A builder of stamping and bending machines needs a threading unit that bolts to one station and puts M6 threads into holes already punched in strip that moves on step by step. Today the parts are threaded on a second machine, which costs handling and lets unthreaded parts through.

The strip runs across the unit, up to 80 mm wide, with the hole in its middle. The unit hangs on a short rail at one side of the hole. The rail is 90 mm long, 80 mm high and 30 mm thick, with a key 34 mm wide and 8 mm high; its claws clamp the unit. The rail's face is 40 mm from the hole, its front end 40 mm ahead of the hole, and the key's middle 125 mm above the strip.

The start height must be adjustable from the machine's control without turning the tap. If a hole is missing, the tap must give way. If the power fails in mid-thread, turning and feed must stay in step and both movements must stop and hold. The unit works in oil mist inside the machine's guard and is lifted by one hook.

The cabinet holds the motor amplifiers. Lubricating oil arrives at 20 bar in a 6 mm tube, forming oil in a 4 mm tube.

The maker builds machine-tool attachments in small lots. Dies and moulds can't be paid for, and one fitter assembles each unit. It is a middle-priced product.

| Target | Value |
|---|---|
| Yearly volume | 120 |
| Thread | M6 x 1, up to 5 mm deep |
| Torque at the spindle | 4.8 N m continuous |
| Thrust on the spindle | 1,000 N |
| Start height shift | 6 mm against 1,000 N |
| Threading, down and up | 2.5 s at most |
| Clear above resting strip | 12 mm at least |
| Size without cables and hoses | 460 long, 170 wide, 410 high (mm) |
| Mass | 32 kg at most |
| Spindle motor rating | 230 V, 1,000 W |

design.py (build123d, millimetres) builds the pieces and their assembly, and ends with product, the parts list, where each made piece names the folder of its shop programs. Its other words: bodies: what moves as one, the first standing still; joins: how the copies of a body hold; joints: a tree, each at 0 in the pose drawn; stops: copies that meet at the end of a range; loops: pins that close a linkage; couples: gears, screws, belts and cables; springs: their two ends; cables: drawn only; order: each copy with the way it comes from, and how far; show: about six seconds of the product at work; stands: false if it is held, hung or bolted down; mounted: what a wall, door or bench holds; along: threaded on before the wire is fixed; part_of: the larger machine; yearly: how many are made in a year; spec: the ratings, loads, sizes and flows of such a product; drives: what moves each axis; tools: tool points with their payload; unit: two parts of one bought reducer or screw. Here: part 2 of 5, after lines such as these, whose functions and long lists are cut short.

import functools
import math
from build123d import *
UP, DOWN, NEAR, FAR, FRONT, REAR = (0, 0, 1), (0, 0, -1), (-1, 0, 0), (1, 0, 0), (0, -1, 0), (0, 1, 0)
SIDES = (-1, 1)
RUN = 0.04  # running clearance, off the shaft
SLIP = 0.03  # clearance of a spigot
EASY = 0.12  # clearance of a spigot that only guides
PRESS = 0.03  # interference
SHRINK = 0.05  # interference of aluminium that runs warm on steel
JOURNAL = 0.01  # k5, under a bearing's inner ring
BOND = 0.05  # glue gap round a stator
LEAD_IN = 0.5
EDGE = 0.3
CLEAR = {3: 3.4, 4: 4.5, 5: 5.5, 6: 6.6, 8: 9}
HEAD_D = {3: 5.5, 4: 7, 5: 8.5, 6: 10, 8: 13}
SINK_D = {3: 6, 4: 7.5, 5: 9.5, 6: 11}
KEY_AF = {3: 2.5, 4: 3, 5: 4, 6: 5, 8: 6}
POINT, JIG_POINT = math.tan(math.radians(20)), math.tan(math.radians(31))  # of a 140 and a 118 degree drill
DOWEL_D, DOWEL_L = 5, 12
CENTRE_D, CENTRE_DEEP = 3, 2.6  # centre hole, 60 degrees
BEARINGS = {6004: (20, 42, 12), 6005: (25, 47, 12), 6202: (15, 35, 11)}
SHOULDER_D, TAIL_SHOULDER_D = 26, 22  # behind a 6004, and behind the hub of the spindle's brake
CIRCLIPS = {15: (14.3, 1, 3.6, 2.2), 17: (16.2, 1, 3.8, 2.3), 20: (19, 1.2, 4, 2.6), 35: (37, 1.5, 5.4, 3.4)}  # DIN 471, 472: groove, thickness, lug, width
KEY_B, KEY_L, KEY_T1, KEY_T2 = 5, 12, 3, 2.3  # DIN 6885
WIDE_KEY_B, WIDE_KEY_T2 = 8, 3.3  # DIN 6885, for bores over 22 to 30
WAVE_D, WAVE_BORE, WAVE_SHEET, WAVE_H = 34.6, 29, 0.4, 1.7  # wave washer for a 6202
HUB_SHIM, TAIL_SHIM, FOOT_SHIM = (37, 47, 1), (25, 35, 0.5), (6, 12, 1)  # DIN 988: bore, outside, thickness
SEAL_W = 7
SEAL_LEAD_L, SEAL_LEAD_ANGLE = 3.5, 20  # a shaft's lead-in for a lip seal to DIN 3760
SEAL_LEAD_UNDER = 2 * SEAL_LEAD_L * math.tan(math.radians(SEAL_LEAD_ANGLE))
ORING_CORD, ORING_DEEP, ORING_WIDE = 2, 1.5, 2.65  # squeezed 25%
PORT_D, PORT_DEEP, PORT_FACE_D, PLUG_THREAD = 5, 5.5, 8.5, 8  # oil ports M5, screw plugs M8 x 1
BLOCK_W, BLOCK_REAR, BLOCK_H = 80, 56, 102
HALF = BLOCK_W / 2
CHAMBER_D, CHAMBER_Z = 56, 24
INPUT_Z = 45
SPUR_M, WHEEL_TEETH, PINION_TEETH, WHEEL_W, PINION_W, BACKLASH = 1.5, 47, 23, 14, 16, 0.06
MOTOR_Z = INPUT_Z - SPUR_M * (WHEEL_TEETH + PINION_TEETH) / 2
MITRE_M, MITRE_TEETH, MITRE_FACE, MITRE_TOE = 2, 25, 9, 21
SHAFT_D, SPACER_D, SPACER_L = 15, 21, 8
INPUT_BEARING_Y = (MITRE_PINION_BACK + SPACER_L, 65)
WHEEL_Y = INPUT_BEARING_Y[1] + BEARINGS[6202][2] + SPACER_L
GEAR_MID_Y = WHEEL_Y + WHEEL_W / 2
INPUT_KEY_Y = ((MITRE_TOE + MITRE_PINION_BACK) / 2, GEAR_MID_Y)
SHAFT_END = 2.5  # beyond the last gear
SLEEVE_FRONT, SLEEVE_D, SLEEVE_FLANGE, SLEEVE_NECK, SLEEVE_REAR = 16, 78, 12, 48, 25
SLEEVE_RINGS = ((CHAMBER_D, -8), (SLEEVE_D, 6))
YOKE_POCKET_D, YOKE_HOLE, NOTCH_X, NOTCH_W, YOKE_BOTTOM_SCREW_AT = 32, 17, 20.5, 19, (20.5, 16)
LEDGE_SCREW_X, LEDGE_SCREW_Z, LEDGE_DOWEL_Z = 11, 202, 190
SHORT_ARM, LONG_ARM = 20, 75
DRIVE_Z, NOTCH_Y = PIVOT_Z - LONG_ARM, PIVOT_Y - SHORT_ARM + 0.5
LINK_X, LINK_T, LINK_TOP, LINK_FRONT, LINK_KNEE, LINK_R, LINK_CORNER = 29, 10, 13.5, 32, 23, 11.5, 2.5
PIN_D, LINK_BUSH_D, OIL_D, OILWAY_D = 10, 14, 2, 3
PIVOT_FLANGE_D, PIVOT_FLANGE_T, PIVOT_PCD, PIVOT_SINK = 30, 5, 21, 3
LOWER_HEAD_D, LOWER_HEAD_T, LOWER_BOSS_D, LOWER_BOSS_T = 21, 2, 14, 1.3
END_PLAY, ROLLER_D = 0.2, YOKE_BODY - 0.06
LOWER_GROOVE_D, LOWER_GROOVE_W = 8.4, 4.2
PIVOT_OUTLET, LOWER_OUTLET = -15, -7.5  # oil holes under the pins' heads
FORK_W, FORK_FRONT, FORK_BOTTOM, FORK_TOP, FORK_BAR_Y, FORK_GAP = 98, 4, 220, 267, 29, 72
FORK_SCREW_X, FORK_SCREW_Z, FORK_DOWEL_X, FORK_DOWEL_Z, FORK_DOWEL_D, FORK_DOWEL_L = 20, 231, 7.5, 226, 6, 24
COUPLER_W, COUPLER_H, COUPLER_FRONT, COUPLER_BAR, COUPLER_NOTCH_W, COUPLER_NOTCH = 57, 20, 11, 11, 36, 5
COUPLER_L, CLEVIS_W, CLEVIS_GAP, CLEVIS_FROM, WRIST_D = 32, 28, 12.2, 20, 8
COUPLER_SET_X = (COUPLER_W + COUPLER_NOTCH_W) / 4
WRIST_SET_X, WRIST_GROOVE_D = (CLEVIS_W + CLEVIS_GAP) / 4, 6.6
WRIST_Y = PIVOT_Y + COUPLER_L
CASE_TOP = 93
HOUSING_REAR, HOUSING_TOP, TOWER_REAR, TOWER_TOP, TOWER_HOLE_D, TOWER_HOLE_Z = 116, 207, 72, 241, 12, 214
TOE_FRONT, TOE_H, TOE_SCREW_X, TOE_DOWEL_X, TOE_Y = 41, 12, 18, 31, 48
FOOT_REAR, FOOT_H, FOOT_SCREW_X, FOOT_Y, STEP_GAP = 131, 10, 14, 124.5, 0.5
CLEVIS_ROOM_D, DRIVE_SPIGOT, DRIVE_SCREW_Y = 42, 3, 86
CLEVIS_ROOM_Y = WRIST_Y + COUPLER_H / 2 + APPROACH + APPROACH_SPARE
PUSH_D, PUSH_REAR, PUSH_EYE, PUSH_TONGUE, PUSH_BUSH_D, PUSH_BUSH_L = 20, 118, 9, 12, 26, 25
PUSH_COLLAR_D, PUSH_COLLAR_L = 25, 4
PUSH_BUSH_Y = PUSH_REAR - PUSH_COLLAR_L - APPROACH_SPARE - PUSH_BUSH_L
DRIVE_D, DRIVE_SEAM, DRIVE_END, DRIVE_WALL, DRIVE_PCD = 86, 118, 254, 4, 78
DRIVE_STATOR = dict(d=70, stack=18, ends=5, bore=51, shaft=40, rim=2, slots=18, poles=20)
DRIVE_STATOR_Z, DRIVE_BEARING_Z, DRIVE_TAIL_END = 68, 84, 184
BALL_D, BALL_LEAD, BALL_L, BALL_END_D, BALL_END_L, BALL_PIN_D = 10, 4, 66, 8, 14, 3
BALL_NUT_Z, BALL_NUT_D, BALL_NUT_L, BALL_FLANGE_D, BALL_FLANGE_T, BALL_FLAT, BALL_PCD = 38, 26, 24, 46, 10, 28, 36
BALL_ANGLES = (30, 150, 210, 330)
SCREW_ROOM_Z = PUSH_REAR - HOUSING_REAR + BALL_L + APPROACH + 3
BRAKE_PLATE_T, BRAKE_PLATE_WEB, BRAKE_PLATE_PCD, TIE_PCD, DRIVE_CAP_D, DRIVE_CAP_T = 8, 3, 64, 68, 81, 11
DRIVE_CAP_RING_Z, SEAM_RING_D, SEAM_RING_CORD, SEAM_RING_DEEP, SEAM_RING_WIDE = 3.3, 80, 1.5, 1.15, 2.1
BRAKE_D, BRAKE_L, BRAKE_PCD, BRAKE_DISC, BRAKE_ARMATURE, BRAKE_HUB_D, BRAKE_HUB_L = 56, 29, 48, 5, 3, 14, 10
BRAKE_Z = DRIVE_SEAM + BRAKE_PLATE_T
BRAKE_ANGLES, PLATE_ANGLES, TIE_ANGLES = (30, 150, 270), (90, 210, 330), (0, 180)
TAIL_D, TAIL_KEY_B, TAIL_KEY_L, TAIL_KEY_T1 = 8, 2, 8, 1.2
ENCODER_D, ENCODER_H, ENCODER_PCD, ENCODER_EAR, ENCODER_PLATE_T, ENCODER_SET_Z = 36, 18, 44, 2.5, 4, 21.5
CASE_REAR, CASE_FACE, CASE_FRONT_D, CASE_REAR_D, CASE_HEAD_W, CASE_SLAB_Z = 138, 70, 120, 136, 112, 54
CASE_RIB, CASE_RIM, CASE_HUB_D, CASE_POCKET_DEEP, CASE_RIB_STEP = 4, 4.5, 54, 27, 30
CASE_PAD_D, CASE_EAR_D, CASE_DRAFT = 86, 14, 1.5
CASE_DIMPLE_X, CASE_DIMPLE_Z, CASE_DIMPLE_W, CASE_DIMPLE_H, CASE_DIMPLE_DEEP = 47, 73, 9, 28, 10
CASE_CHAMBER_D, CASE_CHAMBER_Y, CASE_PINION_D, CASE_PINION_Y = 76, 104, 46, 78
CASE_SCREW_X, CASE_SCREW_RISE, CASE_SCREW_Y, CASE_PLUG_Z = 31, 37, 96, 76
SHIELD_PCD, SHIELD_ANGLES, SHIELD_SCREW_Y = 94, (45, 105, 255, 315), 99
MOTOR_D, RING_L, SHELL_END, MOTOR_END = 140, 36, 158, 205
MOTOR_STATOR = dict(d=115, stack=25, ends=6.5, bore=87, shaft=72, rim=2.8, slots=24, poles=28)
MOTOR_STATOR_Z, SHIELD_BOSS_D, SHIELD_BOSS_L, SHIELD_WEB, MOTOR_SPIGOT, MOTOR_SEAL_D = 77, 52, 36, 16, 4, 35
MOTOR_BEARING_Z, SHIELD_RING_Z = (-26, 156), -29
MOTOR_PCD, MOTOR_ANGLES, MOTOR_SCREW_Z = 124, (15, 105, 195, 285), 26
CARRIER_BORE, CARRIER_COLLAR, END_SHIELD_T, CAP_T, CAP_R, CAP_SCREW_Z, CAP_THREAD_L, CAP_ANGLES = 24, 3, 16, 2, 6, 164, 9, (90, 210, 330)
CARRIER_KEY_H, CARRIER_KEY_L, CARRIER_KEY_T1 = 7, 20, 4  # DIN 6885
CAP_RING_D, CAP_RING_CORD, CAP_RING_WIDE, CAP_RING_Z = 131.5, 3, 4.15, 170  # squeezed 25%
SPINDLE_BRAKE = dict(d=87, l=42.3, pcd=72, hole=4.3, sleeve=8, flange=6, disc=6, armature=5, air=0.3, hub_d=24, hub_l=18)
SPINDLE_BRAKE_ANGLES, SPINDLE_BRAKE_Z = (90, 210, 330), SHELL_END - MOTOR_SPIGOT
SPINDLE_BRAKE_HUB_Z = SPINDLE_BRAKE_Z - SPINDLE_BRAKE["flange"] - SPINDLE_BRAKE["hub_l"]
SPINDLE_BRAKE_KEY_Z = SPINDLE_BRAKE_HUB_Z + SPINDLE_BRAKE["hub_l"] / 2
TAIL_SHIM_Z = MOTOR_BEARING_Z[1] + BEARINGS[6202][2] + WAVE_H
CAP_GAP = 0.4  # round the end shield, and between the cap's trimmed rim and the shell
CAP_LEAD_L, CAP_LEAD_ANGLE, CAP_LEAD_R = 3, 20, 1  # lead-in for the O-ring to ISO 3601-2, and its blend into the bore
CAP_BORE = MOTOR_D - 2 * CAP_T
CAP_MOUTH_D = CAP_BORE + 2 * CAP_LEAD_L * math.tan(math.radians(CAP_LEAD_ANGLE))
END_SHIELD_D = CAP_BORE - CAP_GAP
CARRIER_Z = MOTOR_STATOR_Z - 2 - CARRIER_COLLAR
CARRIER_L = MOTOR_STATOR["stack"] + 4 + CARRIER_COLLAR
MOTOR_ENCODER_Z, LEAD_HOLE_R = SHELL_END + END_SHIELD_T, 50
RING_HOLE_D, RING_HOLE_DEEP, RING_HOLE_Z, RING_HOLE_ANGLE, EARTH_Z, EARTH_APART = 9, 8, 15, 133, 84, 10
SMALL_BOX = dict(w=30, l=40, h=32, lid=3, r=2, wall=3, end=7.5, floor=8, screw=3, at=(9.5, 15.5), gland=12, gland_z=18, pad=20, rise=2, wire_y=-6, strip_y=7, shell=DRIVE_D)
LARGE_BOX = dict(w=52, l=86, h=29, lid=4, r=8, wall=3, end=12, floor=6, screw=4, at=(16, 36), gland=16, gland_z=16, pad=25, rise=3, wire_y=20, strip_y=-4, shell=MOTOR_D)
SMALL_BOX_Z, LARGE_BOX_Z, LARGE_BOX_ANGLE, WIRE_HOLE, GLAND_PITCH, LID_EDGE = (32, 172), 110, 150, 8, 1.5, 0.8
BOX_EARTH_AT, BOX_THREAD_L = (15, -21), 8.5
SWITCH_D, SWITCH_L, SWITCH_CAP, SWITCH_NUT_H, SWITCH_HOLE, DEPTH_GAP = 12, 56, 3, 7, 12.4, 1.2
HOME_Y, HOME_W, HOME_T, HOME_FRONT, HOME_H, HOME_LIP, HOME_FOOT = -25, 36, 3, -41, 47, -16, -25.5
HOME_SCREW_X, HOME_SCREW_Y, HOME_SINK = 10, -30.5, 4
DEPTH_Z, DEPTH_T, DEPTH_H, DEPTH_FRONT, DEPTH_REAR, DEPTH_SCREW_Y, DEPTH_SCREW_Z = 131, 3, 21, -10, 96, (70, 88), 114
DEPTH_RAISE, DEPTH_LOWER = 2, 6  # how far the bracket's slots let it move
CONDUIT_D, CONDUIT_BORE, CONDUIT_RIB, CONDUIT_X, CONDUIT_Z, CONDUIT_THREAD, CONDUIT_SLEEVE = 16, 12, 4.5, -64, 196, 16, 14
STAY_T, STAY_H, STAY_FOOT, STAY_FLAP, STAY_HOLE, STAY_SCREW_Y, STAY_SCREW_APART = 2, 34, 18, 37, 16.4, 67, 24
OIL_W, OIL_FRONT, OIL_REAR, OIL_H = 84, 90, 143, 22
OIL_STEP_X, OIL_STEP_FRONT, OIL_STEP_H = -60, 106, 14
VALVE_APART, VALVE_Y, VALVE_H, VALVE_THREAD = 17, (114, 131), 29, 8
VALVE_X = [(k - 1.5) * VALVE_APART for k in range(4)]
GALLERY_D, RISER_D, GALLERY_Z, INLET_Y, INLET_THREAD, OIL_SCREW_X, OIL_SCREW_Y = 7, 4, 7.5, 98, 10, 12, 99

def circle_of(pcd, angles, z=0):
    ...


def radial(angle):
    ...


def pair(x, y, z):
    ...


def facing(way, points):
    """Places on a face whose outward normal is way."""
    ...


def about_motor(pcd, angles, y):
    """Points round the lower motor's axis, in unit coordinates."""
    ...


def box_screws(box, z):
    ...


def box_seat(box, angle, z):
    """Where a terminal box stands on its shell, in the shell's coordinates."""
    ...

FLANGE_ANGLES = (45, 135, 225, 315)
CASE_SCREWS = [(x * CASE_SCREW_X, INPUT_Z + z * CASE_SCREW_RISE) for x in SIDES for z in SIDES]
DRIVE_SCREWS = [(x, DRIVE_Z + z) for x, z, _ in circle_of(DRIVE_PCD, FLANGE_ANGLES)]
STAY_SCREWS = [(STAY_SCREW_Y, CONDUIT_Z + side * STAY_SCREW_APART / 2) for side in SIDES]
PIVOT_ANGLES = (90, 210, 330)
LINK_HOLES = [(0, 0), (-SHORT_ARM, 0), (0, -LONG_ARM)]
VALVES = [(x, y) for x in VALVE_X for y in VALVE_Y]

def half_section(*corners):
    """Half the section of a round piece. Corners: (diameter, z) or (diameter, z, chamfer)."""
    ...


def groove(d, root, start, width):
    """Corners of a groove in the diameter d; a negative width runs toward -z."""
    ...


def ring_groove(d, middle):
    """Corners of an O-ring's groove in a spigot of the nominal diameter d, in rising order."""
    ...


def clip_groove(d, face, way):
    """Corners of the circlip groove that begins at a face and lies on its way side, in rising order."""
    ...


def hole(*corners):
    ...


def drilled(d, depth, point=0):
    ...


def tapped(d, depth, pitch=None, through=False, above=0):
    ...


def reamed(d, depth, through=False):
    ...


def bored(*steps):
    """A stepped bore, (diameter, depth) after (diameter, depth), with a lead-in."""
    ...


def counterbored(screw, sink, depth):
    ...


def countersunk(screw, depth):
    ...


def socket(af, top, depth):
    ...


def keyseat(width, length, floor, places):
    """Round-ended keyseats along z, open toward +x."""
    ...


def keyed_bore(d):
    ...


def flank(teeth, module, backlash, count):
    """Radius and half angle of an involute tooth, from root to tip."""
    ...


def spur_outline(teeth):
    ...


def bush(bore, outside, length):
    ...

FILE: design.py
def make_side_link():
    """A bell crank: pivot at the origin, the short arm toward -x, the long arm toward -y."""
    knee, foot = Vector(-LINK_FRONT, -LINK_KNEE), Vector(0, -LONG_ARM)
    touch = foot + (knee - foot).normalized().rotate(Axis.Z, math.degrees(math.acos(LINK_R / (knee - foot).length))) * LINK_R
    with BuildPart() as link:
        with BuildSketch(Plane.XY.offset(-LINK_T / 2)) as outline:
            with BuildLine():
                Polyline((LINK_R, -LONG_ARM), (LINK_R, LINK_TOP), (LINK_CORNER - LINK_FRONT, LINK_TOP), (-LINK_FRONT, LINK_TOP - LINK_CORNER), knee, touch)
                ThreePointArc(touch, (0, -LONG_ARM - LINK_R), (LINK_R, -LONG_ARM))
            make_face()
            fillet(outline.vertices().sort_by_distance((LINK_R, LINK_TOP))[0], LINK_R)
        extrude(amount=LINK_T)
        chamfer(link.faces().sort_by(Axis.Z)[0].edges() + link.faces().sort_by(Axis.Z)[-1].edges(), LEAD_IN)
        with Locations(*[(x, y, LINK_T / 2) for x, y in LINK_HOLES]):
            reamed(LINK_BUSH_D, LINK_T, through=True)
        with Locations(*facing(REAR, [(-SHORT_ARM, LINK_TOP, 0)])):  # oil port of the roller pin
            tapped(PORT_D, LINK_TOP, through=True)
    return link.part


def make_link_bush():
    """Its bore closes to size as it is pressed in."""
    with BuildPart() as ring:
        add(bush(PIN_D + PRESS, LINK_BUSH_D + PRESS, LINK_T))
        with Locations(*facing(REAR, [(0, LINK_BUSH_D / 2, LINK_T / 2)])):
            drilled(OILWAY_D, LINK_BUSH_D / 2)
    return ring.part


def oilway(top, outlet):
    """An M5 port in a pin's head, drilled on to a cross hole under the bush."""
    with Locations((0, 0, top)):
        tapped(PORT_D, PORT_DEEP)
        drilled(OILWAY_D, top - outlet + OIL_D, POINT)
    with Locations(*facing(FAR, [(PIN_D / 2, 0, outlet)])):
        drilled(OIL_D, PIN_D / 2)


def make_pivot_pin():
    d, length = PIN_D - RUN, FORK_W / 2 - LINK_X
    with BuildPart() as pin:
        revolve(half_section((0, -length), (d, -length, LEAD_IN), (d, 0), (PIVOT_FLANGE_D, 0, EDGE), (PIVOT_FLANGE_D, PIVOT_FLANGE_T, LEAD_IN), (0, PIVOT_FLANGE_T)), Axis.Z)
        with Locations(*circle_of(PIVOT_PCD, PIVOT_ANGLES, PIVOT_FLANGE_T)):
            counterbored(3, PIVOT_SINK, PIVOT_FLANGE_T)
        oilway(PIVOT_FLANGE_T, PIVOT_OUTLET)
    return pin.part


def make_lower_pin():
    d, length, top = PIN_D - RUN, LINK_X + LINK_T + END_PLAY - COUPLER_NOTCH_W / 2, LOWER_HEAD_T + LOWER_BOSS_T
    catch = groove(d, LOWER_GROOVE_D, COUPLER_SET_X - COUPLER_NOTCH_W / 2 - length - LOWER_GROOVE_W / 2, LOWER_GROOVE_W)  # for the coupler's set screw
    with BuildPart() as pin:
        revolve(half_section(
            (0, -length), (d, -length, LEAD_IN), *catch, (d, 0), (LOWER_HEAD_D, 0, EDGE), (LOWER_HEAD_D, LOWER_HEAD_T, LEAD_IN),
            (LOWER_BOSS_D, LOWER_HEAD_T), (LOWER_BOSS_D, top, EDGE), (0, top)), Axis.Z)
        oilway(top, LOWER_OUTLET)
    return pin.part


def make_roller_pin():
    """Turns in the link's bush; its head rolls between the yoke's plates."""
    d, head, length, inner = PIN_D - RUN, ROLLER_D, LINK_T, NOTCH_X + 3 * END_PLAY - LINK_X
    with BuildPart() as pin:
        revolve(half_section((0, inner), (head, inner, 1.5), (head, 0, EDGE), (d, 0), (d, length, LEAD_IN), (CENTRE_D, length), (0, length - CENTRE_D / 2)), Axis.Z)
    return pin.part


def make_coupler():
    """Its origin lies midway between the lower pins."""
    with BuildPart() as coupler:
        with Locations((0, -COUPLER_FRONT, 0)):
            Box(COUPLER_W, COUPLER_FRONT + COUPLER_BAR, COUPLER_H, align=(Align.CENTER, Align.MIN, Align.CENTER))
        with BuildSketch(Plane.YZ):
            with Locations((COUPLER_L / 2, 0)):
                SlotCenterToCenter(COUPLER_L, COUPLER_H)
        extrude(amount=CLEVIS_W / 2, both=True)
        with BuildSketch():
            with Locations((0, COUPLER_NOTCH - COUPLER_FRONT)):  # clears the spindle
                RectangleRounded(COUPLER_NOTCH_W, COUPLER_L, 5.5, align=(Align.CENTER, Align.MAX))
            with Locations((0, CLEVIS_FROM)):
                RectangleRounded(CLEVIS_GAP, COUPLER_L, 3.2, align=(Align.CENTER, Align.MIN))
        extrude(amount=COUPLER_H, both=True, mode=Mode.SUBTRACT)
        with Locations(*facing(FAR, [(COUPLER_W / 2, 0, 0)])):
            reamed(PIN_D, COUPLER_W, through=True)
        with Locations(*facing(FAR, [(CLEVIS_W / 2, COUPLER_L, 0)])):
            reamed(WRIST_D, CLEVIS_W, through=True)
        with Locations(*facing(FRONT, pair(COUPLER_SET_X, -COUPLER_FRONT, 0))):
            tapped(4, COUPLER_FRONT, through=True)
        with Locations((WRIST_SET_X, COUPLER_L, COUPLER_H / 2)):
            tapped(4, COUPLER_H / 2, through=True)
    return coupler.part


def make_wrist_pin():
    d, half = WRIST_D - RUN, CLEVIS_W / 2
    catch = groove(d, WRIST_GROOVE_D, WRIST_SET_X - LOWER_GROOVE_W / 2, LOWER_GROOVE_W)  # for the coupler's set screw
    with BuildPart() as pin:
        revolve(half_section((0, -half), (d, -half, LEAD_IN), *catch, (d, half, EDGE), (0, half)), Axis.Z)
    return pin.part


def make_push_rod():
    """Its origin is the middle of its eye. Its collar meets the bush just ahead of home."""
    d, rear = PUSH_D - RUN, PUSH_REAR - WRIST_Y
    collar = rear - PUSH_COLLAR_L
    with BuildPart() as rod:
        revolve(half_section((0, -PUSH_EYE), (d, -PUSH_EYE, 3), (d, collar), (PUSH_COLLAR_D, collar, EDGE), (PUSH_COLLAR_D, rear, LEAD_IN), (0, rear)), Axis.Z)
        with Locations((0, 0, rear)):
            reamed(BALL_END_D, BALL_END_L + 1)
        with Locations(*[(0, side * (PUSH_TONGUE + PUSH_D) / 2, 0) for side in SIDES]):
            Box(PUSH_D, PUSH_D, 2 * (COUPLER_L - CLEVIS_FROM), mode=Mode.SUBTRACT)
        with Locations(*facing(REAR, [(0, PUSH_TONGUE / 2, 0)])):
            reamed(WRIST_D + 2, PUSH_TONGUE, through=True)
        with Locations(*facing(REAR, [(0, PUSH_D / 2, rear - BALL_END_L / 2)])):
            drilled(BALL_PIN_D, PUSH_D)
    return rod.part


def make_central_housing():
    """Its origin lies where the push rod's axis meets the front face. The toe and its dowels locate it; the foot stands on fitted shims."""
    at = lambda points: [(x, y - BLOCK_REAR, z - DRIVE_Z) for x, y, z in points]
    toe, foot, spigot = BLOCK_H + TOE_H, CASE_TOP + FOOT_H, DRIVE_STATOR["d"]
    step, sole = BLOCK_REAR + STEP_GAP, CASE_TOP + FOOT_SHIM[2]
    with BuildPart() as housing:
        with BuildSketch(Plane((0, -BLOCK_REAR, -DRIVE_Z), x_dir=REAR, z_dir=FAR)):
            Polygon((TOE_FRONT, BLOCK_H), (step, BLOCK_H), (step, sole), (FOOT_REAR, sole), (FOOT_REAR, foot), (HOUSING_REAR, foot), (HOUSING_REAR, HOUSING_TOP),
                    (TOWER_REAR, HOUSING_TOP), (TOWER_REAR, TOWER_TOP), (BLOCK_REAR, TOWER_TOP), (BLOCK_REAR, toe), (TOE_FRONT, toe), align=None)
        extrude(amount=HALF, both=True)
        with Locations(*facing(REAR, at([(0, HOUSING_REAR, DRIVE_Z)]))):
            add(Solid.revolve(half_section((0, 0), (spigot, 0), (spigot, DRIVE_SPIGOT, LEAD_IN), (0, DRIVE_SPIGOT)), 360, Axis.Z))
        with Locations(*facing(REAR, at([(0, HOUSING_REAR + DRIVE_SPIGOT, DRIVE_Z)]))):
            bored((PUSH_BUSH_D, HOUSING_REAR + DRIVE_SPIGOT - PUSH_BUSH_Y))
        with Locations(*facing(FRONT, [(0, 0, 0)])):  # the clevis meets this room's floor just past the stroke
            bored((CLEVIS_ROOM_D, CLEVIS_ROOM_Y - BLOCK_REAR), (PUSH_D + 1, PUSH_BUSH_Y - BLOCK_REAR))
        with Locations(*facing(FRONT, at([(0, BLOCK_REAR, TOWER_HOLE_Z)]))):  # the yoke's oil tube flexes in here
            drilled(TOWER_HOLE_D, TOWER_REAR - BLOCK_REAR)
        with Locations(*facing(FRONT, at([(x, BLOCK_REAR, z) for x, z in DRIVE_SCREWS]))):
            counterbored(4, DRIVE_SCREW_Y - BLOCK_REAR, HOUSING_REAR - BLOCK_REAR)
        with Locations(*facing(FRONT, at(pair(LEDGE_SCREW_X, BLOCK_REAR, LEDGE_SCREW_Z)))):
            tapped(6, 10)
        with Locations(*facing(FRONT, at(pair(LEDGE_SCREW_X, BLOCK_REAR, LEDGE_DOWEL_Z)))):
            reamed(DOWEL_D, DOWEL_L / 2 + 1)
        with Locations(*facing(FRONT, at(pair(FORK_SCREW_X, BLOCK_REAR, FORK_SCREW_Z)))):
            drilled(CLEAR[8], TOWER_REAR - BLOCK_REAR)
        with Locations(*facing(FRONT, at(pair(FORK_DOWEL_X, BLOCK_REAR, FORK_DOWEL_Z)))):
            reamed(FORK_DOWEL_D, TOWER_REAR - BLOCK_REAR, through=True)
        with Locations(*facing(DOWN, at(pair(TOE_SCREW_X, TOE_Y, BLOCK_H)))):
            drilled(CLEAR[6], TOE_H)
        with Locations(*facing(DOWN, at(pair(TOE_DOWEL_X, TOE_Y, BLOCK_H)))):
            reamed(DOWEL_D, DOWEL_L / 2 + 1)
        with Locations(*facing(DOWN, at(pair(FOOT_SCREW_X, FOOT_Y, CASE_TOP)))):
            drilled(CLEAR[6], FOOT_H)
        with Locations(*at(pair(OIL_SCREW_X, OIL_SCREW_Y, HOUSING_TOP))):
            tapped(6, 10)
        with Locations(*facing(NEAR, at([(-HALF, y, DEPTH_SCREW_Z) for y in DEPTH_SCREW_Y]))):
            tapped(5, 10)
        with Locations(*facing(NEAR, at([(-HALF, y, z) for y, z in STAY_SCREWS]))):
            tapped(4, 7)
    return housing.part


# ---- Upper drive; z runs to the rear


def wire_and_screw_holes(box, angle, z, depth):
    """Where a terminal box is screwed to its shell."""
    with Locations(box_seat(box, angle, z)):
        with Locations((0, box["wire_y"], 0)):
            drilled(WIRE_HOLE, depth)
        with Locations(*box_screws(box, 0)):
            tapped(box["screw"], depth, through=True)
        with Locations((0, box["strip_y"], 0)):
            tapped(3, depth, through=True)


def make_drive_shell():
    stator, seat = DRIVE_STATOR["d"] + BOND, BEARINGS[6004][1]
    room, wall = DRIVE_STATOR["d"] - DRIVE_STATOR["rim"], DRIVE_STATOR_Z + DRIVE_STATOR["ends"] + 4
    with BuildPart() as shell:
        revolve(half_section(
            (DRIVE_D, 0, LEAD_IN), (DRIVE_D, DRIVE_SEAM, EDGE), (seat, DRIVE_SEAM, LEAD_IN), (seat, DRIVE_BEARING_Z), (seat - 6, DRIVE_BEARING_Z), (seat - 6, wall),
            (room, wall), (room, DRIVE_STATOR_Z), (stator, DRIVE_STATOR_Z), (stator, 0, LEAD_IN)), Axis.Z)
        hole(*groove(SEAM_RING_D, SEAM_RING_D + 2 * SEAM_RING_WIDE, DRIVE_SEAM, -SEAM_RING_DEEP))
        with Locations(*facing(DOWN, circle_of(DRIVE_PCD, FLANGE_ANGLES))):
            tapped(4, 11)
        with Locations(*circle_of(BRAKE_PLATE_PCD, PLATE_ANGLES, DRIVE_SEAM)):
            tapped(4, 11)
        with Locations(*circle_of(TIE_PCD, TIE_ANGLES, DRIVE_SEAM)):
            tapped(5, 11)
        wire_and_screw_holes(SMALL_BOX, 90, SMALL_BOX_Z[0], DRIVE_D / 4)
    return shell.part


def make_drive_tube():
    bore, length = DRIVE_D - 2 * DRIVE_WALL, DRIVE_END - DRIVE_SEAM
    with BuildPart() as tube:
        revolve(half_section(
            (DRIVE_D, 0, EDGE), (DRIVE_D, length, 0.8), (DRIVE_CAP_D, length, 1), (DRIVE_CAP_D, length - DRIVE_CAP_T), (bore, length - DRIVE_CAP_T), (bore, 0, LEAD_IN)), Axis.Z)
        wire_and_screw_holes(SMALL_BOX, 90, SMALL_BOX_Z[1] - DRIVE_SEAM, DRIVE_D / 4)
    return tube.part


def make_drive_cap():
    d = DRIVE_CAP_D - 0.2
    ring = groove(d, DRIVE_CAP_D - 2 * ORING_DEEP, DRIVE_CAP_RING_Z - ORING_WIDE / 2, ORING_WIDE)
    with BuildPart() as cap:
        revolve(half_section((0, 0), (d, 0, LEAD_IN), *ring, (d, DRIVE_CAP_T, EDGE), (0, DRIVE_CAP_T)), Axis.Z)
        with Locations(*circle_of(TIE_PCD, TIE_ANGLES, DRIVE_CAP_T)):
            counterbored(5, 5, DRIVE_CAP_T)
    return cap.part


def make_brake_plate():
    """Clamps the bearings' outer rings, centres the rear tube and is the brake's friction face."""
    d, spigot = DRIVE_D - 2 * DRIVE_WALL - 0.1, BEARINGS[6004][1] - SLIP
    low, room = DRIVE_BEARING_Z + 2 * BEARINGS[6004][2] - DRIVE_SEAM, BEARINGS[6004][1] - 6
    with BuildPart() as plate:
        revolve(half_section(
            (spigot, low, LEAD_IN), (spigot, 0), (d, 0, EDGE), (d, BRAKE_PLATE_T, LEAD_IN), (TAIL_D + 4, BRAKE_PLATE_T, EDGE), (TAIL_D + 4, -BRAKE_PLATE_WEB), (room, -BRAKE_PLATE_WEB), (room, low, EDGE)), Axis.Z)
        with Locations(*circle_of(BRAKE_PLATE_PCD, PLATE_ANGLES, BRAKE_PLATE_T)):
            countersunk(4, BRAKE_PLATE_T)
        with Locations(*circle_of(TIE_PCD, TIE_ANGLES, BRAKE_PLATE_T)):
            drilled(CLEAR[5], BRAKE_PLATE_T)
        with Locations(*circle_of(BRAKE_PCD, BRAKE_ANGLES, BRAKE_PLATE_T)):
            tapped(3, BRAKE_PLATE_T, through=True)
    return plate.part


def make_encoder_plate():
    with BuildPart() as plate:
        with BuildSketch():
            Circle(BRAKE_D / 2 + 1)
            Circle(BRAKE_HUB_D / 2, mode=Mode.SUBTRACT)
        extrude(amount=ENCODER_PLATE_T)
        with Locations(*circle_of(BRAKE_PCD, BRAKE_ANGLES, ENCODER_PLATE_T)):
            drilled(CLEAR[3], ENCODER_PLATE_T)
        with Locations(*circle_of(ENCODER_PCD, TIE_ANGLES, ENCODER_PLATE_T)):
            tapped(3, ENCODER_PLATE_T, through=True)
    return plate.part


def make_drive_shaft():
    """Carries the ball nut in its front end, and the rotor round it."""
    seat, journal, clip = DRIVE_STATOR["shaft"] - SLIP, BEARINGS[6004][0] + JOURNAL, DRIVE_BEARING_Z + 2 * BEARINGS[6004][2]
    rotor, pocket, hollow = (DRIVE_STATOR_Z - DRIVE_STATOR["stack"] - 2, DRIVE_STATOR_Z + 2), BALL_NUT_Z + BALL_NUT_L + 1, BALL_D + 2
    with BuildPart() as shaft:
        revolve(half_section(
            (BALL_FLANGE_D, BALL_NUT_Z, EDGE), (BALL_FLANGE_D, rotor[0], EDGE), (seat, rotor[0]), (seat, rotor[1], LEAD_IN), (SHOULDER_D, rotor[1]), (SHOULDER_D, DRIVE_BEARING_Z, EDGE),
            (journal, DRIVE_BEARING_Z), *clip_groove(journal, clip, 1), (journal, clip + 4, LEAD_IN), (TAIL_D, clip + 4), (TAIL_D, DRIVE_TAIL_END, LEAD_IN), (CENTRE_D, DRIVE_TAIL_END),
            (0, DRIVE_TAIL_END - CENTRE_DEEP), (0, SCREW_ROOM_Z + POINT * hollow / 2), (hollow, SCREW_ROOM_Z), (hollow, pocket), (BALL_NUT_D, pocket), (BALL_NUT_D, BALL_NUT_Z, LEAD_IN)), Axis.Z)
        with Locations(*facing(DOWN, circle_of(BALL_PCD, BALL_ANGLES, BALL_NUT_Z))):
            tapped(4, 7.2)
        extrude(keyseat(TAIL_KEY_B, TAIL_KEY_L, TAIL_D / 2 - TAIL_KEY_T1, [BRAKE_Z + BRAKE_HUB_L / 2]), TAIL_D, mode=Mode.SUBTRACT)
    return shaft.part


# ---- Spindle drive


def make_input_sleeve():
    small, large, seat = CHAMBER_D - SLIP, SLEEVE_D - SLIP, BEARINGS[6202][1]
    rings = [ring_groove(d, z) for d, z in SLEEVE_RINGS]
    shoulder, clip = INPUT_BEARING_Y[0] - BLOCK_REAR, INPUT_BEARING_Y[1] + BEARINGS[6202][2] - BLOCK_REAR
    with BuildPart() as sleeve:
        revolve(half_section(
            (small, -SLEEVE_FRONT, 1), *rings[0], (small, 0), (large, 0, EDGE), *rings[1], (large, SLEEVE_FLANGE, LEAD_IN), (SLEEVE_NECK, SLEEVE_FLANGE), (SLEEVE_NECK, SLEEVE_REAR, LEAD_IN),
            (seat, SLEEVE_REAR, LEAD_IN), *clip_groove(seat, clip, 1)[::-1], (seat, shoulder), (seat - 5, shoulder), (seat - 5, -SLEEVE_FRONT, EDGE)), Axis.Z)
    return sleeve.part


def make_input_shaft():
    """Its origin is the apex of the mitre pair."""
    front, rear, collar = MITRE_TOE - SHAFT_END, WHEEL_Y + WHEEL_W + SHAFT_END, (INPUT_BEARING_Y[0] + BEARINGS[6202][2], INPUT_BEARING_Y[1])
    d = SHAFT_D + JOURNAL
    with BuildPart() as shaft:
        revolve(half_section(
            (0, front), (d, front, LEAD_IN), *clip_groove(d, MITRE_TOE, -1), (d, collar[0]), (SHAFT_D + 4, collar[0], EDGE), (SHAFT_D + 4, collar[1], EDGE), (d, collar[1]),
            *clip_groove(d, WHEEL_Y + WHEEL_W, 1), (d, rear, LEAD_IN), (0, rear)), Axis.Z)
        extrude(keyseat(KEY_B, KEY_L, SHAFT_D / 2 - KEY_T1, INPUT_KEY_Y), SHAFT_D, mode=Mode.SUBTRACT)
    return shaft.part


def make_spacer():
    with BuildPart() as spacer:
        revolve(half_section((SPACER_D, 0, EDGE), (SPACER_D, SPACER_L, EDGE), (SHAFT_D + 0.2, SPACER_L, EDGE), (SHAFT_D + 0.2, 0, EDGE)), Axis.Z)
    return spacer.part


def spur_gear(teeth, width):
    with BuildPart() as gear:
        extrude(spur_outline(teeth), width, dir=UP)
        extrude(keyed_bore(SHAFT_D), width, mode=Mode.SUBTRACT)
        with Locations((0, 0, width), *facing(DOWN, [(0, 0, 0)])):
            reamed(SHAFT_D, 1, through=True)
    return gear.part


def make_spur_wheel():
    return spur_gear(WHEEL_TEETH, WHEEL_W)


def make_spur_pinion():
    return spur_gear(PINION_TEETH, PINION_W)


def case_plane(y):
    """A cross section of the gear case, seen from the front; the case's origin is on the input axis in its front face."""
    return Plane((0, y - BLOCK_REAR, -INPUT_Z), x_dir=FAR, z_dir=FRONT)


def drafted(sketch, start, end):
    """Lofts sketch(grown) from y = start to y = end, grown by the draft."""
    grown = (end - start) * math.tan(math.radians(CASE_DRAFT))
    return [Solid.make_loft([case_plane(start) * a.outer_wire(), case_plane(end) * b.outer_wire()], ruled=True) for a, b in zip(sketch(0), sketch(grown))]


def case_pad(grown):
    """The face that bears on the slotted block: a ring with an ear for each lower screw."""
    with BuildSketch(mode=Mode.PRIVATE) as pad:
        with Locations((0, INPUT_Z)):
            Circle(CASE_PAD_D / 2 + grown)
        for side in SIDES:
            SlotArc(Edge.make_line((0, INPUT_Z), (side * CASE_SCREW_X, INPUT_Z - CASE_SCREW_RISE)), CASE_EAR_D + 2 * grown)
        fillet([corner for corner in pad.vertices() if abs(math.hypot(corner.X, corner.Y - INPUT_Z) - CASE_PAD_D / 2 - grown) < 0.01 and corner.Y < INPUT_Z - 1], 4 - grown)
    return pad.faces()

def case_pockets(inset):
    faces, top = [], -2 * CASE_RIB_STEP
    for side in SIDES:
        for start, end in [(top, 0), *[(a, a + CASE_RIB_STEP) for a in range(0, 90, CASE_RIB_STEP)]]:
            ways = [Vector(side * math.cos(math.radians(a)), -math.sin(math.radians(a))) for a in (start, (start + end) / 2, end)]
            apex = ways[1] * ((CASE_RIB / 2 + inset) / math.sin(math.radians(end - start) / 2)) + Vector(0, MOTOR_Z)
            with BuildSketch(mode=Mode.PRIVATE) as pocket:
                Polygon(*[apex, *[apex + way * CASE_REAR_D for way in ways]][::-side], align=None)
                with Locations((0, MOTOR_Z)):
                    Circle(CASE_FRONT_D / 2 - CASE_RIM - inset, mode=Mode.INTERSECT)
                    Circle(CASE_HUB_D / 2 + inset, mode=Mode.SUBTRACT)
                if start == top:  # the upper pocket ends beside the pad's ear
                    Rectangle(2 * (CASE_SCREW_X + 1 + inset) + CASE_EAR_D, CASE_REAR_D, mode=Mode.SUBTRACT)
                fillet(pocket.vertices(), 3 - inset)
            faces.append(pocket.face())
    return faces


def case_dimples(inset):
    with BuildSketch(mode=Mode.PRIVATE) as dimples:
        with Locations(*pair(CASE_DIMPLE_X + 1, CASE_DIMPLE_Z, 0)):
            SlotOverall(CASE_DIMPLE_H - 2 * inset, CASE_DIMPLE_W - 2 * inset, rotation=90)
    return dimples.faces().sort_by(Axis.X)


def gear_case_casting(stock=0):
    """The case as cast, with stock on its pad, top and rear face."""
    def head(low):
        def outline(grown):
            with BuildSketch(mode=Mode.PRIVATE) as sketch:
                with Locations((0, low - grown)):
                    RectangleRounded(CASE_HEAD_W - 2 + 2 * grown, CASE_TOP + 2 - low + 2 * grown, 2 + grown, align=(Align.CENTER, Align.MIN))
            return sketch.faces()
        return outline

    rear = CASE_REAR + stock
    with BuildPart() as casting:
        with Locations(*facing(REAR, [(0, CASE_FACE - BLOCK_REAR, MOTOR_Z - INPUT_Z)])):
            add(Solid.revolve(half_section((0, 0), (CASE_FRONT_D, 0, 1), (CASE_REAR_D, CASE_REAR - CASE_FACE - 6), (CASE_REAR_D + 0.2, rear - CASE_FACE), (0, rear - CASE_FACE)), 360, Axis.Z))
        add(drafted(head(CASE_SLAB_Z), BLOCK_REAR - stock, rear))
        add(drafted(lambda grown: head(MOTOR_Z + CASE_HEAD_W / 4)(grown - 1), CASE_FACE + 1, rear))
        add(drafted(case_pad, BLOCK_REAR - stock, CASE_FACE + 2))
        for pocket in drafted(case_pockets, CASE_FACE - 1, CASE_FACE + CASE_POCKET_DEEP) + drafted(case_dimples, BLOCK_REAR - stock, BLOCK_REAR + CASE_DIMPLE_DEEP):
            add(pocket.fillet(2, pocket.faces().sort_by(Axis.Y)[-1].edges()), mode=Mode.SUBTRACT)
    return casting.part


def make_gear_case():
    at = lambda points: [(x, y - BLOCK_REAR, z - INPUT_Z) for x, y, z in points]
    with BuildPart() as case:
        add(gear_case_casting())
        split(bisect_by=Plane.XY.offset(CASE_TOP - INPUT_Z), keep=Keep.BOTTOM)
        with Locations(*facing(FRONT, [(0, 0, 0)])):
            bored((SLEEVE_D, SLEEVE_FLANGE), (CASE_CHAMBER_D, CASE_CHAMBER_Y - BLOCK_REAR))
        with Locations(*facing(REAR, at([(0, CASE_REAR, MOTOR_Z)]))):
            bored((SHIELD_BOSS_D, SHIELD_BOSS_L + 1), (CASE_PINION_D, CASE_REAR - CASE_PINION_Y))
        with Locations(*facing(REAR, at([(x, CASE_REAR, z) for x, z in CASE_SCREWS]))):
            counterbored(6, CASE_REAR - CASE_SCREW_Y, CASE_REAR - BLOCK_REAR)
        with Locations(*facing(FRONT, at(about_motor(SHIELD_PCD, SHIELD_ANGLES, SHIELD_SCREW_Y - 3)))):
            counterbored(5, 3, CASE_REAR - SHIELD_SCREW_Y + 3)
        with Locations(*at(pair(FOOT_SCREW_X, FOOT_Y, CASE_TOP))):
            tapped(6, 12)
        with Locations(*facing(REAR, at([(0, CASE_REAR, CASE_PLUG_Z)]))):  # grease for the spur pair goes in here
            tapped(PLUG_THREAD, 8, 1)
            drilled(PLUG_THREAD - 1, CASE_REAR - CASE_CHAMBER_Y)
    return case.part


def make_motor_shield():
    """Its long bore guides the rotor's bearing before the magnets reach the stator."""
    boss, spigot, seat = SHIELD_BOSS_D - SLIP, MOTOR_STATOR["d"] - SLIP, BEARINGS[6004][1]
    shoulder, top, room = MOTOR_BEARING_Z[0], RING_L + MOTOR_SPIGOT, MOTOR_STATOR["d"] - 7
    with BuildPart() as shield:
        revolve(half_section(
            (boss, -SHIELD_BOSS_L, LEAD_IN), *ring_groove(SHIELD_BOSS_D, SHIELD_RING_Z), (boss, 0),
            (MOTOR_D, 0, 1.5), (MOTOR_D, RING_L, 1), (spigot, RING_L), (spigot, top, LEAD_IN), (room, top, EDGE), (room, SHIELD_WEB),
            (seat + EASY, SHIELD_WEB, 1), (seat + EASY, shoulder + 14), (seat, shoulder + 13), (seat, shoulder), (MOTOR_SEAL_D, shoulder, LEAD_IN), (MOTOR_SEAL_D, shoulder - SEAL_W - 1),
            (26, shoulder - SEAL_W - 1), (26, -SHIELD_BOSS_L)), Axis.Z)
        with Locations(*facing(DOWN, circle_of(SHIELD_PCD, SHIELD_ANGLES))):
            tapped(5, SHIELD_WEB, through=True)
        with Locations(*facing(DOWN, circle_of(MOTOR_PCD, MOTOR_ANGLES))):
            counterbored(5, MOTOR_SCREW_Z, RING_L)
        with Locations(*facing(radial(RING_HOLE_ANGLE), circle_of(MOTOR_D, [RING_HOLE_ANGLE], RING_HOLE_Z))):  # for a hook spanner
            drilled(RING_HOLE_D, RING_HOLE_DEEP, JIG_POINT)
    return shield.part


def make_motor_shell():
    stator, room, front = MOTOR_STATOR["d"] + BOND, MOTOR_STATOR["d"] - 3, RING_L + MOTOR_SPIGOT + 1
    with BuildPart() as shell:
        revolve(half_section(
            (MOTOR_D, RING_L, 1), (MOTOR_D, SHELL_END, LEAD_IN), (stator, SHELL_END, LEAD_IN), (stator, MOTOR_STATOR_Z), (room, MOTOR_STATOR_Z), (room, front),
            (MOTOR_STATOR["d"], front), (MOTOR_STATOR["d"], RING_L, LEAD_IN)), Axis.Z)
        with Locations(*circle_of(MOTOR_PCD, MOTOR_ANGLES, SHELL_END), *facing(DOWN, circle_of(MOTOR_PCD, MOTOR_ANGLES, RING_L))):
            tapped(5, 16)
        with Locations(box_seat(LARGE_BOX, LARGE_BOX_ANGLE, LARGE_BOX_Z)):
            with Locations((0, LARGE_BOX["wire_y"], 0)):
                drilled(2 * WIRE_HOLE, MOTOR_D / 4)
            with Locations(*box_screws(LARGE_BOX, 0), (*BOX_EARTH_AT, 0)):
                tapped(LARGE_BOX["screw"], BOX_THREAD_L)
        with Locations(*facing(REAR, pair(EARTH_APART / 2, MOTOR_D / 2, EARTH_Z))):  # earth terminal
            hole((0, 0), (SINK_D[4], 0), (SINK_D[4], -1), (0, -1))
            tapped(4, 8)
    return shell.part


def make_end_shield():
    """Carries the spindle's brake on its front, and the encoder and the cap's seal at its rear."""
    d, spigot, seat, front, shoulder = END_SHIELD_D, MOTOR_STATOR["d"], BEARINGS[6202][1], -MOTOR_SPIGOT, TAIL_SHIM_Z + TAIL_SHIM[2] - SHELL_END
    ring = groove(d, CAP_RING_D, CAP_RING_Z - SHELL_END - CAP_RING_WIDE / 2, CAP_RING_WIDE)
    with BuildPart() as shield:
        revolve(half_section(
            (spigot, front, LEAD_IN), (spigot, 0), (d, 0, EDGE), *ring, (d, END_SHIELD_T, LEAD_IN),
            (TAIL_SHIM[0], END_SHIELD_T, EDGE), (TAIL_SHIM[0], shoulder), (seat, shoulder), (seat, front, LEAD_IN)), Axis.Z)
        with Locations(*facing(DOWN, circle_of(SPINDLE_BRAKE["pcd"], SPINDLE_BRAKE_ANGLES, front))):
            tapped(4, 9.5)
        with Locations(*circle_of(MOTOR_PCD, MOTOR_ANGLES, END_SHIELD_T)):
            drilled(CLEAR[5], END_SHIELD_T)
        with Locations(*circle_of(ENCODER_PCD + 8, TIE_ANGLES, END_SHIELD_T)):
            tapped(3, 7)
        with Locations(*circle_of(2 * LEAD_HOLE_R, [LARGE_BOX_ANGLE - 20], END_SHIELD_T)):
            drilled(WIRE_HOLE, END_SHIELD_T - front)
        for angle in CAP_ANGLES:
            with Locations(*facing(radial(angle), circle_of(d, [angle], CAP_SCREW_Z - SHELL_END))):
                tapped(4, CAP_THREAD_L)
    return shield.part


def make_motor_cap():
    """Its origin is on the shell's end. The mouth opens wider than the O-ring; the screw holes pass over the greased ring too, and are tumbled smooth."""
    top = MOTOR_END - SHELL_END
    inner, blend, mouth, outer = (CAP_BORE / 2, top - CAP_T), (CAP_BORE / 2, CAP_GAP + CAP_LEAD_L), (CAP_MOUTH_D / 2, CAP_GAP), (MOTOR_D / 2, top)
    with BuildPart() as cap:
        with BuildSketch(Plane.XZ) as section:
            Polygon((0, top), (0, top - CAP_T), inner, blend, mouth, (MOTOR_D / 2, CAP_GAP), outer, align=None)
            for corner, radius in ((inner, CAP_R), (outer, CAP_R + CAP_T), (blend, CAP_LEAD_R), (mouth, EDGE)):
                fillet(section.vertices().sort_by_distance(corner)[0], radius)
        revolve(axis=Axis.Z)
        for angle in CAP_ANGLES:
            with Locations(*facing(radial(angle), circle_of(MOTOR_D, [angle], CAP_SCREW_Z - SHELL_END))):
                drilled(CLEAR[4], 2 * CAP_T)
    return cap.part


PINION_Z = GEAR_MID_Y - PINION_W / 2 - CASE_REAR
SEAL_TRACK_Z = PINION_Z + PINION_W + SEAL_LEAD_L


def make_motor_shaft():
    front, journal, rear = PINION_Z - SHAFT_END, BEARINGS[6004][0] + JOURNAL, BEARINGS[6202][0] + JOURNAL
    shoulder, seat, end = MOTOR_BEARING_Z[0] + BEARINGS[6004][2], CARRIER_BORE + SHRINK, MOTOR_ENCODER_Z + ENCODER_H + 7
    with BuildPart() as shaft:
        revolve(half_section(
            (0, front + CENTRE_DEEP), (CENTRE_D, front), (SHAFT_D, front, LEAD_IN), *clip_groove(SHAFT_D, PINION_Z, -1), (SHAFT_D, PINION_Z + PINION_W),
            (journal - SEAL_LEAD_UNDER, PINION_Z + PINION_W), (journal, SEAL_TRACK_Z), (journal, shoulder),
            (SHOULDER_D, shoulder, EDGE), (SHOULDER_D, CARRIER_Z, EDGE), (seat, CARRIER_Z), (seat, CARRIER_Z + CARRIER_L, LEAD_IN), (TAIL_SHOULDER_D, CARRIER_Z + CARRIER_L),
            (TAIL_SHOULDER_D, SPINDLE_BRAKE_HUB_Z, EDGE), (rear, SPINDLE_BRAKE_HUB_Z), (rear, MOTOR_ENCODER_Z - 4, 2.5), (TAIL_D, MOTOR_ENCODER_Z - 4), (TAIL_D, end, LEAD_IN), (CENTRE_D, end), (0, end - CENTRE_DEEP)), Axis.Z)
        extrude(keyseat(KEY_B, KEY_L, SHAFT_D / 2 - KEY_T1, [GEAR_MID_Y - CASE_REAR, SPINDLE_BRAKE_KEY_Z]), SHAFT_D, mode=Mode.SUBTRACT)
        extrude(keyseat(WIDE_KEY_B, CARRIER_KEY_L, CARRIER_BORE / 2 - CARRIER_KEY_T1, [CARRIER_Z + CARRIER_L / 2]), CARRIER_BORE, mode=Mode.SUBTRACT)
    return shaft.part


def make_rotor_carrier():
    seat = MOTOR_STATOR["shaft"] - SLIP
    with BuildPart() as carrier:
        revolve(half_section(
            (seat + 6, 0, EDGE), (seat + 6, CARRIER_COLLAR, EDGE), (seat, CARRIER_COLLAR), (seat, CARRIER_L, LEAD_IN), (CARRIER_BORE, CARRIER_L, LEAD_IN), (CARRIER_BORE, 0, LEAD_IN)), Axis.Z)
        Box(CARRIER_BORE / 2 + WIDE_KEY_T2, WIDE_KEY_B, CARRIER_L, align=(Align.MIN, Align.CENTER, Align.MIN), mode=Mode.SUBTRACT)
    return carrier.part


# ---- Terminal boxes, brackets and the oil distributor


def terminal_box(box):
    """Its origin is on the crown of the shell; the gland faces -y, and stands on a pad."""
    wall = Plane((0, -box["l"] / 2, box["gland_z"]), x_dir=FAR, z_dir=FRONT)
    with BuildPart() as case:
        with BuildSketch(Plane.XY.offset(box["h"])):
            RectangleRounded(box["w"], box["l"], box["r"])
        extrude(amount=-box["h"] - box["w"] / 4)
        with BuildSketch(wall):
            if box is LARGE_BOX:
                Circle(box["pad"] / 2)
            else:
                RectangleRounded(box["pad"], box["pad"], box["r"])
        extrude(amount=box["rise"])
        with Locations((0, 0, -box["shell"] / 2)):  # the saddle
            Cylinder(box["shell"] / 2, 2 * box["l"], rotation=(90, 0, 0), mode=Mode.SUBTRACT)
        with BuildSketch(Plane.XY.offset(box["floor"])):
            RectangleRounded(box["w"] - 2 * box["wall"], box["l"] - 2 * box["end"], 5.5)
        extrude(amount=box["h"], mode=Mode.SUBTRACT)
        with Locations(*box_screws(box, box["h"])):
            drilled(CLEAR[box["screw"]], 2 * box["h"])
        with Locations((0, box["wire_y"], box["floor"])):
            drilled(WIRE_HOLE * (2 if box is LARGE_BOX else 1), box["h"])
        if box is LARGE_BOX:  # one screw through the floor keeps each box on its shell while the lid is off
            with Locations((0, box["strip_y"], box["floor"])):
                drilled(3, box["floor"] + 1)
            with Locations((*BOX_EARTH_AT, box["floor"])):
                drilled(CLEAR[4], 2 * box["floor"])
        else:
            with Locations((0, box["strip_y"], box["floor"])):
                drilled(CLEAR[3], box["floor"] + 1)
        with Locations(wall.offset(box["rise"]).location):
            tapped(box["gland"], box["rise"] + box["end"] + 3, GLAND_PITCH, through=True)
    return case.part


def box_lid(box):
    with BuildPart() as lid:
        with BuildSketch():
            RectangleRounded(box["w"], box["l"], box["r"])
        extrude(amount=box["lid"])
        chamfer(lid.faces().sort_by(Axis.Z)[-1].edges(), LID_EDGE)
        with Locations(*box_screws(box, box["lid"])):
            countersunk(box["screw"], box["lid"])
    return lid.part


def make_small_box():
    return terminal_box(SMALL_BOX)


def make_small_lid():
    return box_lid(SMALL_BOX)


def make_large_box():
    return terminal_box(LARGE_BOX)


def make_large_lid():
    return box_lid(LARGE_BOX)


def bent_strip(corners, thick):
    """The section of a strip that is bent to an inside radius of its thickness; corners lie on its middle line."""
    with BuildSketch(mode=Mode.PRIVATE) as strip:
        with BuildLine():
            FilletPolyline(*corners, radius=1.5 * thick)
        trace(line_width=thick)
    return strip.sketch


def make_home_bracket():
    """Its origin is on the spindle axis, on top of the round flange."""
    mid = HOME_T / 2
    with BuildPart() as bracket:
        extrude(Plane.YZ * bent_strip([(HOME_FOOT, mid), (HOME_FRONT + mid, mid), (HOME_FRONT + mid, HOME_H - mid), (HOME_LIP, HOME_H - mid)], HOME_T), HOME_W / 2, both=True)
        with Locations((0, HOME_Y, HOME_H)):
            drilled(SWITCH_HOLE, HOME_T)
        with Locations(*pair(HOME_SCREW_X, HOME_SCREW_Y, HOME_T)):
            tapped(3, HOME_T, through=True)
    return bracket.part


def make_depth_bracket():
    """Its origin is on the switch's axis; x runs to the rear, y up."""
    top, low = DEPTH_H / 2, BLOCK_H + 3 - DEPTH_Z
    with BuildPart() as bracket:
        with BuildSketch() as outline:
            Polygon((DEPTH_FRONT, -top), (TOE_FRONT - DEPTH_H, -top), (TOE_FRONT, low), (DEPTH_REAR, low), (DEPTH_REAR, top), (DEPTH_FRONT, top), align=None)
            chamfer(outline.vertices().group_by(Axis.X)[0] + outline.vertices().group_by(Axis.X)[-1], 2)
            Circle(SWITCH_HOLE / 2, mode=Mode.SUBTRACT)
            with Locations(*[(y, DEPTH_SCREW_Z - DEPTH_Z + (DEPTH_LOWER - DEPTH_RAISE) / 2) for y in DEPTH_SCREW_Y]):  # slots set the depth at which the disc leaves the switch
                SlotCenterToCenter(DEPTH_LOWER + DEPTH_RAISE, CLEAR[5], rotation=90, mode=Mode.SUBTRACT)
        extrude(amount=DEPTH_T)
    return bracket.part


def make_conduit_stay():
    """Its origin is on the housing's front edge, level with the conduit."""
    mid = STAY_T / 2
    with BuildPart() as stay:
        extrude(bent_strip([(-STAY_FLAP, mid), (-mid, mid), (-mid, STAY_FOOT)], STAY_T), STAY_H / 2, both=True)
        with Locations(*facing(FRONT, [(CONDUIT_X + HALF, 0, 0)])):
            drilled(STAY_HOLE, STAY_T)
        with Locations(*facing(FAR, [(0, y - BLOCK_REAR, z - CONDUIT_Z) for y, z in STAY_SCREWS])):
            drilled(CLEAR[4], STAY_T)
    return stay.part


def make_oil_distributor():
    """Its origin is the middle of its lower front edge."""
    at = lambda points: [(x, y - OIL_FRONT, z) for x, y, z in points]
    with BuildPart() as block:
        Box(OIL_W, OIL_REAR - OIL_FRONT, OIL_H, align=(Align.CENTER, Align.MIN, Align.MIN))
        with Locations(*at([(OIL_STEP_X, OIL_STEP_FRONT, 0)])):
            Box(-OIL_STEP_X, sum(VALVE_Y) - 2 * OIL_STEP_FRONT, OIL_STEP_H, align=(Align.MIN, Align.MIN, Align.MIN))
        with Locations(*at([(x, y, OIL_H) for x, y in VALVES])):
            tapped(VALVE_THREAD, 7.5, 1)
            drilled(RISER_D, OIL_H - GALLERY_Z)
        with Locations(*facing(NEAR, at([(OIL_STEP_X, y, GALLERY_Z) for y in VALVE_Y]))):  # a gallery under each row of valves
            drilled(GALLERY_D, OIL_W / 2 - OIL_STEP_X)
            tapped(VALVE_THREAD, 8, 1, through=True)
        with Locations(*facing(FAR, at([(OIL_W / 2, y, GALLERY_Z) for y in VALVE_Y]))):
            tapped(VALVE_THREAD, 8, 1, through=True)
        with Locations(*facing(NEAR, at([(-OIL_W / 2, INLET_Y, GALLERY_Z)]))):
            tapped(INLET_THREAD, 7.5, 1)
            drilled(GALLERY_D, VALVE_X[0] + OIL_W / 2 + 4, POINT)
        with Locations(*facing(REAR, at([(VALVE_X[0], OIL_REAR, GALLERY_Z)]))):  # joins the inlet to both rows
            drilled(GALLERY_D, OIL_REAR - INLET_Y)
            tapped(VALVE_THREAD, 7.5, 1, through=True)
        with Locations(*at(pair(OIL_SCREW_X, OIL_SCREW_Y, OIL_H))):
            counterbored(6, 5, OIL_H)
    return block.part


# ---- Bought parts


def hexagon(af, z, height):
    """A hexagon with its corners turned off."""
    with BuildPart(mode=Mode.PRIVATE) as nut:
        revolve(half_section((0, z), (af, z), (1.16 * af, z + 0.046 * af), (1.16 * af, z + height - 0.046 * af), (af, z + height), (0, z + height)), Axis.Z)
        with BuildSketch(Plane.XY.offset(z)):
            RegularPolygon(af / 2, 6, major_radius=False)
        extrude(amount=height, mode=Mode.INTERSECT)
    return nut.part


def turned(*corners):
    with BuildPart() as piece:
        revolve(half_section(*corners), Axis.Z)
    return piece.part


@functools.cache
def cap_screw(d, length):
    with BuildPart() as screw:
        revolve(half_section((0, -length), (d, -length, 0.1 * d), (d, 0), (HEAD_D[d], 0), (HEAD_D[d], d, 0.08 * d), (0, d)), Axis.Z)
        socket(KEY_AF[d], d, 0.55 * d)
    return screw.part


@functools.cache
def flat_screw(d, length):
    with BuildPart() as screw:
        revolve(half_section((0, -length), (d, -length, 0.1 * d), (d, -0.62 * d), (2.24 * d, 0), (0, 0)), Axis.Z)
        socket(KEY_AF[d] - (0.5 if d < 5 else 1), 0, 0.44 * d)
    return screw.part


@functools.cache
def set_screw(d, length):
    with BuildPart() as screw:
        revolve(half_section((0, -length), (d, -length, 0.12 * d), (d, 0), (0, 0)), Axis.Z)
        socket(d / 2, 0, 0.48 * d)
    return screw.part


@functools.cache
def dowel(d, length):
    return turned((0, 0), (d, 0, 0.1 * d), (d, length, 0.1 * d), (0, length))


def spring_pin(d, length):
    wall = 0.2 * d
    with BuildPart() as pin:
        revolve(half_section((d - 2 * wall, 0), (d - wall, 0), (d, wall), (d, length - wall), (d - wall, length), (d - 2 * wall, length)), Axis.Z)
        Box(0.12 * d, d, 2 * length, align=(Align.CENTER, Align.MAX, Align.CENTER), mode=Mode.SUBTRACT)
    return pin.part


@functools.cache
def bearing(number):
    """Inner ring, and outer ring with its balls and shields."""
    bore, outside, width = BEARINGS[number]
    race = bore + 0.318 * (outside - bore)
    ball = 0.28 * (outside - bore)
    with BuildPart() as inner:
        revolve(half_section((bore, 0, EDGE), (race, 0), (race, width), (bore, width, EDGE)), Axis.Z)
        with Locations((0, 0, width / 2)):
            Torus((bore + outside) / 4, ball / 2, mode=Mode.SUBTRACT)
    with BuildPart() as outer:
        revolve(half_section((race + 0.6, 0), (outside, 0, EDGE), (outside, width, EDGE), (race + 0.6, width)), Axis.Z)
        with Locations((0, 0, width / 2)):
            Torus((bore + outside) / 4, ball / 2 - SLIP)
    return inner.part, outer.part


def shim(bore, outside, thick):
    return turned(*groove(bore + EASY, outside - EASY, 0, thick))


def make_wave_washer():
    """Three waves, at its working height."""
    wave = (WAVE_H - WAVE_SHEET) / 2
    rim = lambda d: Edge.make_spline([circle_of(d, [a], wave + wave * math.cos(math.radians(3 * a)))[0] for a in range(0, 360, 10)], periodic=True)
    with BuildPart() as washer:
        extrude(Face.make_surface_from_curves(rim(WAVE_BORE), rim(WAVE_D)), WAVE_SHEET, dir=UP)
    return washer.part


def parallel_key(width, length, height=None):
    with BuildPart() as key:
        with BuildSketch():
            SlotOverall(length, width)
        extrude(amount=height or width)
    return key.part


@functools.cache
def circlip(d):
    root, thick, lug, wide = CIRCLIPS[d]
    r, way = root / 2, 1 if root < d else -1
    with BuildPart() as ring:
        with BuildSketch():
            with Locations((0, 0.2 * wide * way)):
                Circle(r + 0.8 * wide * way)
            if way < 0:
                Circle(r)
                with Locations((0, -0.2 * wide)):
                    Circle(r - 0.8 * wide, mode=Mode.SUBTRACT)
            with Locations((0, -r + (0.2 * lug if way > 0 else lug))):
                Rectangle(2.8 * lug, 2 * lug, align=(Align.CENTER, Align.MAX))
            Circle(r + lug * (way > 0), mode=Mode.INTERSECT)
            if way > 0:
                Circle(r, mode=Mode.SUBTRACT)
            Rectangle(0.9 * lug, 2 * r, align=(Align.CENTER, Align.MAX), mode=Mode.SUBTRACT)
            with Locations(*pair(0.9 * lug, -math.sqrt((r + way * lug / 2) ** 2 - (0.9 * lug) ** 2), 0)):
                Circle(0.22 * lug, mode=Mode.SUBTRACT)
        extrude(amount=thick)
    return ring.part


@functools.cache
def lip_seal(d, outside):
    """The open side faces the grease, toward +z."""
    return turned((d + 3, 0), (outside, 0, LEAD_IN), (outside, SEAL_W, LEAD_IN), (outside - 4, SEAL_W), (outside - 4, 2), (d + 5, 2), (d + 5, SEAL_W - 0.4), (d + 3, SEAL_W - 0.4), (d, 5), (d + 3, 2))


def o_ring(bore, cord=ORING_CORD):
    with BuildPart() as ring:
        Torus((bore + cord) / 2, cord / 2)
    return ring.part


def mitre_gear(bore, back, hub, key_b, key_t2):
    """Straight teeth; the apex is the origin, and a tooth and the keyway lie toward +x."""
    cone = MITRE_M * MITRE_TEETH / math.sqrt(2)
    toe, root = 1 - MITRE_FACE / cone, math.sqrt(0.5)
    on_back = lambda up: (2 * (cone + up) * root, (cone - up) * root)
    tip, under = on_back(MITRE_M), on_back(-2 * MITRE_M)
    side, step = flank(2 * cone / MITRE_M, MITRE_M, 2.5 * BACKLASH, 4), math.pi * MITRE_M / cone
    side.append((side[-1][0] + 0.6, side[-1][1] - 0.008))
    gap = [(r, way * (step / 2 - a)) for way in SIDES for r, a in side[::way]]
    corners = [Vector((r * math.cos(a)) * root, r * math.sin(a), (2 * cone - r * math.cos(a)) * root) for r, a in gap]
    land = [(hub, back - 1), (bore + 6, back - 1), (bore + 6, back)] if bore > SHAFT_D else [(hub, back, LEAD_IN)]
    with BuildPart() as gear:
        revolve(half_section((bore, MITRE_TOE, EDGE), (2 * (2 * toe * cone * root - MITRE_TOE), MITRE_TOE), (tip[0] * toe, tip[1] * toe), tip, under, (hub, under[1]), *land, (bore, back, EDGE)), Axis.Z)
        with PolarLocations(0, MITRE_TEETH, start_angle=180 / MITRE_TEETH):
            add(Solid.make_loft([Wire.make_polygon([p * k for p in corners]) for k in (toe - 0.08, 1.08)], ruled=True), mode=Mode.SUBTRACT)
        Box(bore / 2 + key_t2, key_b + 0.02, 4 * back, align=(Align.MIN, Align.CENTER, Align.CENTER), mode=Mode.SUBTRACT)
    return gear.part
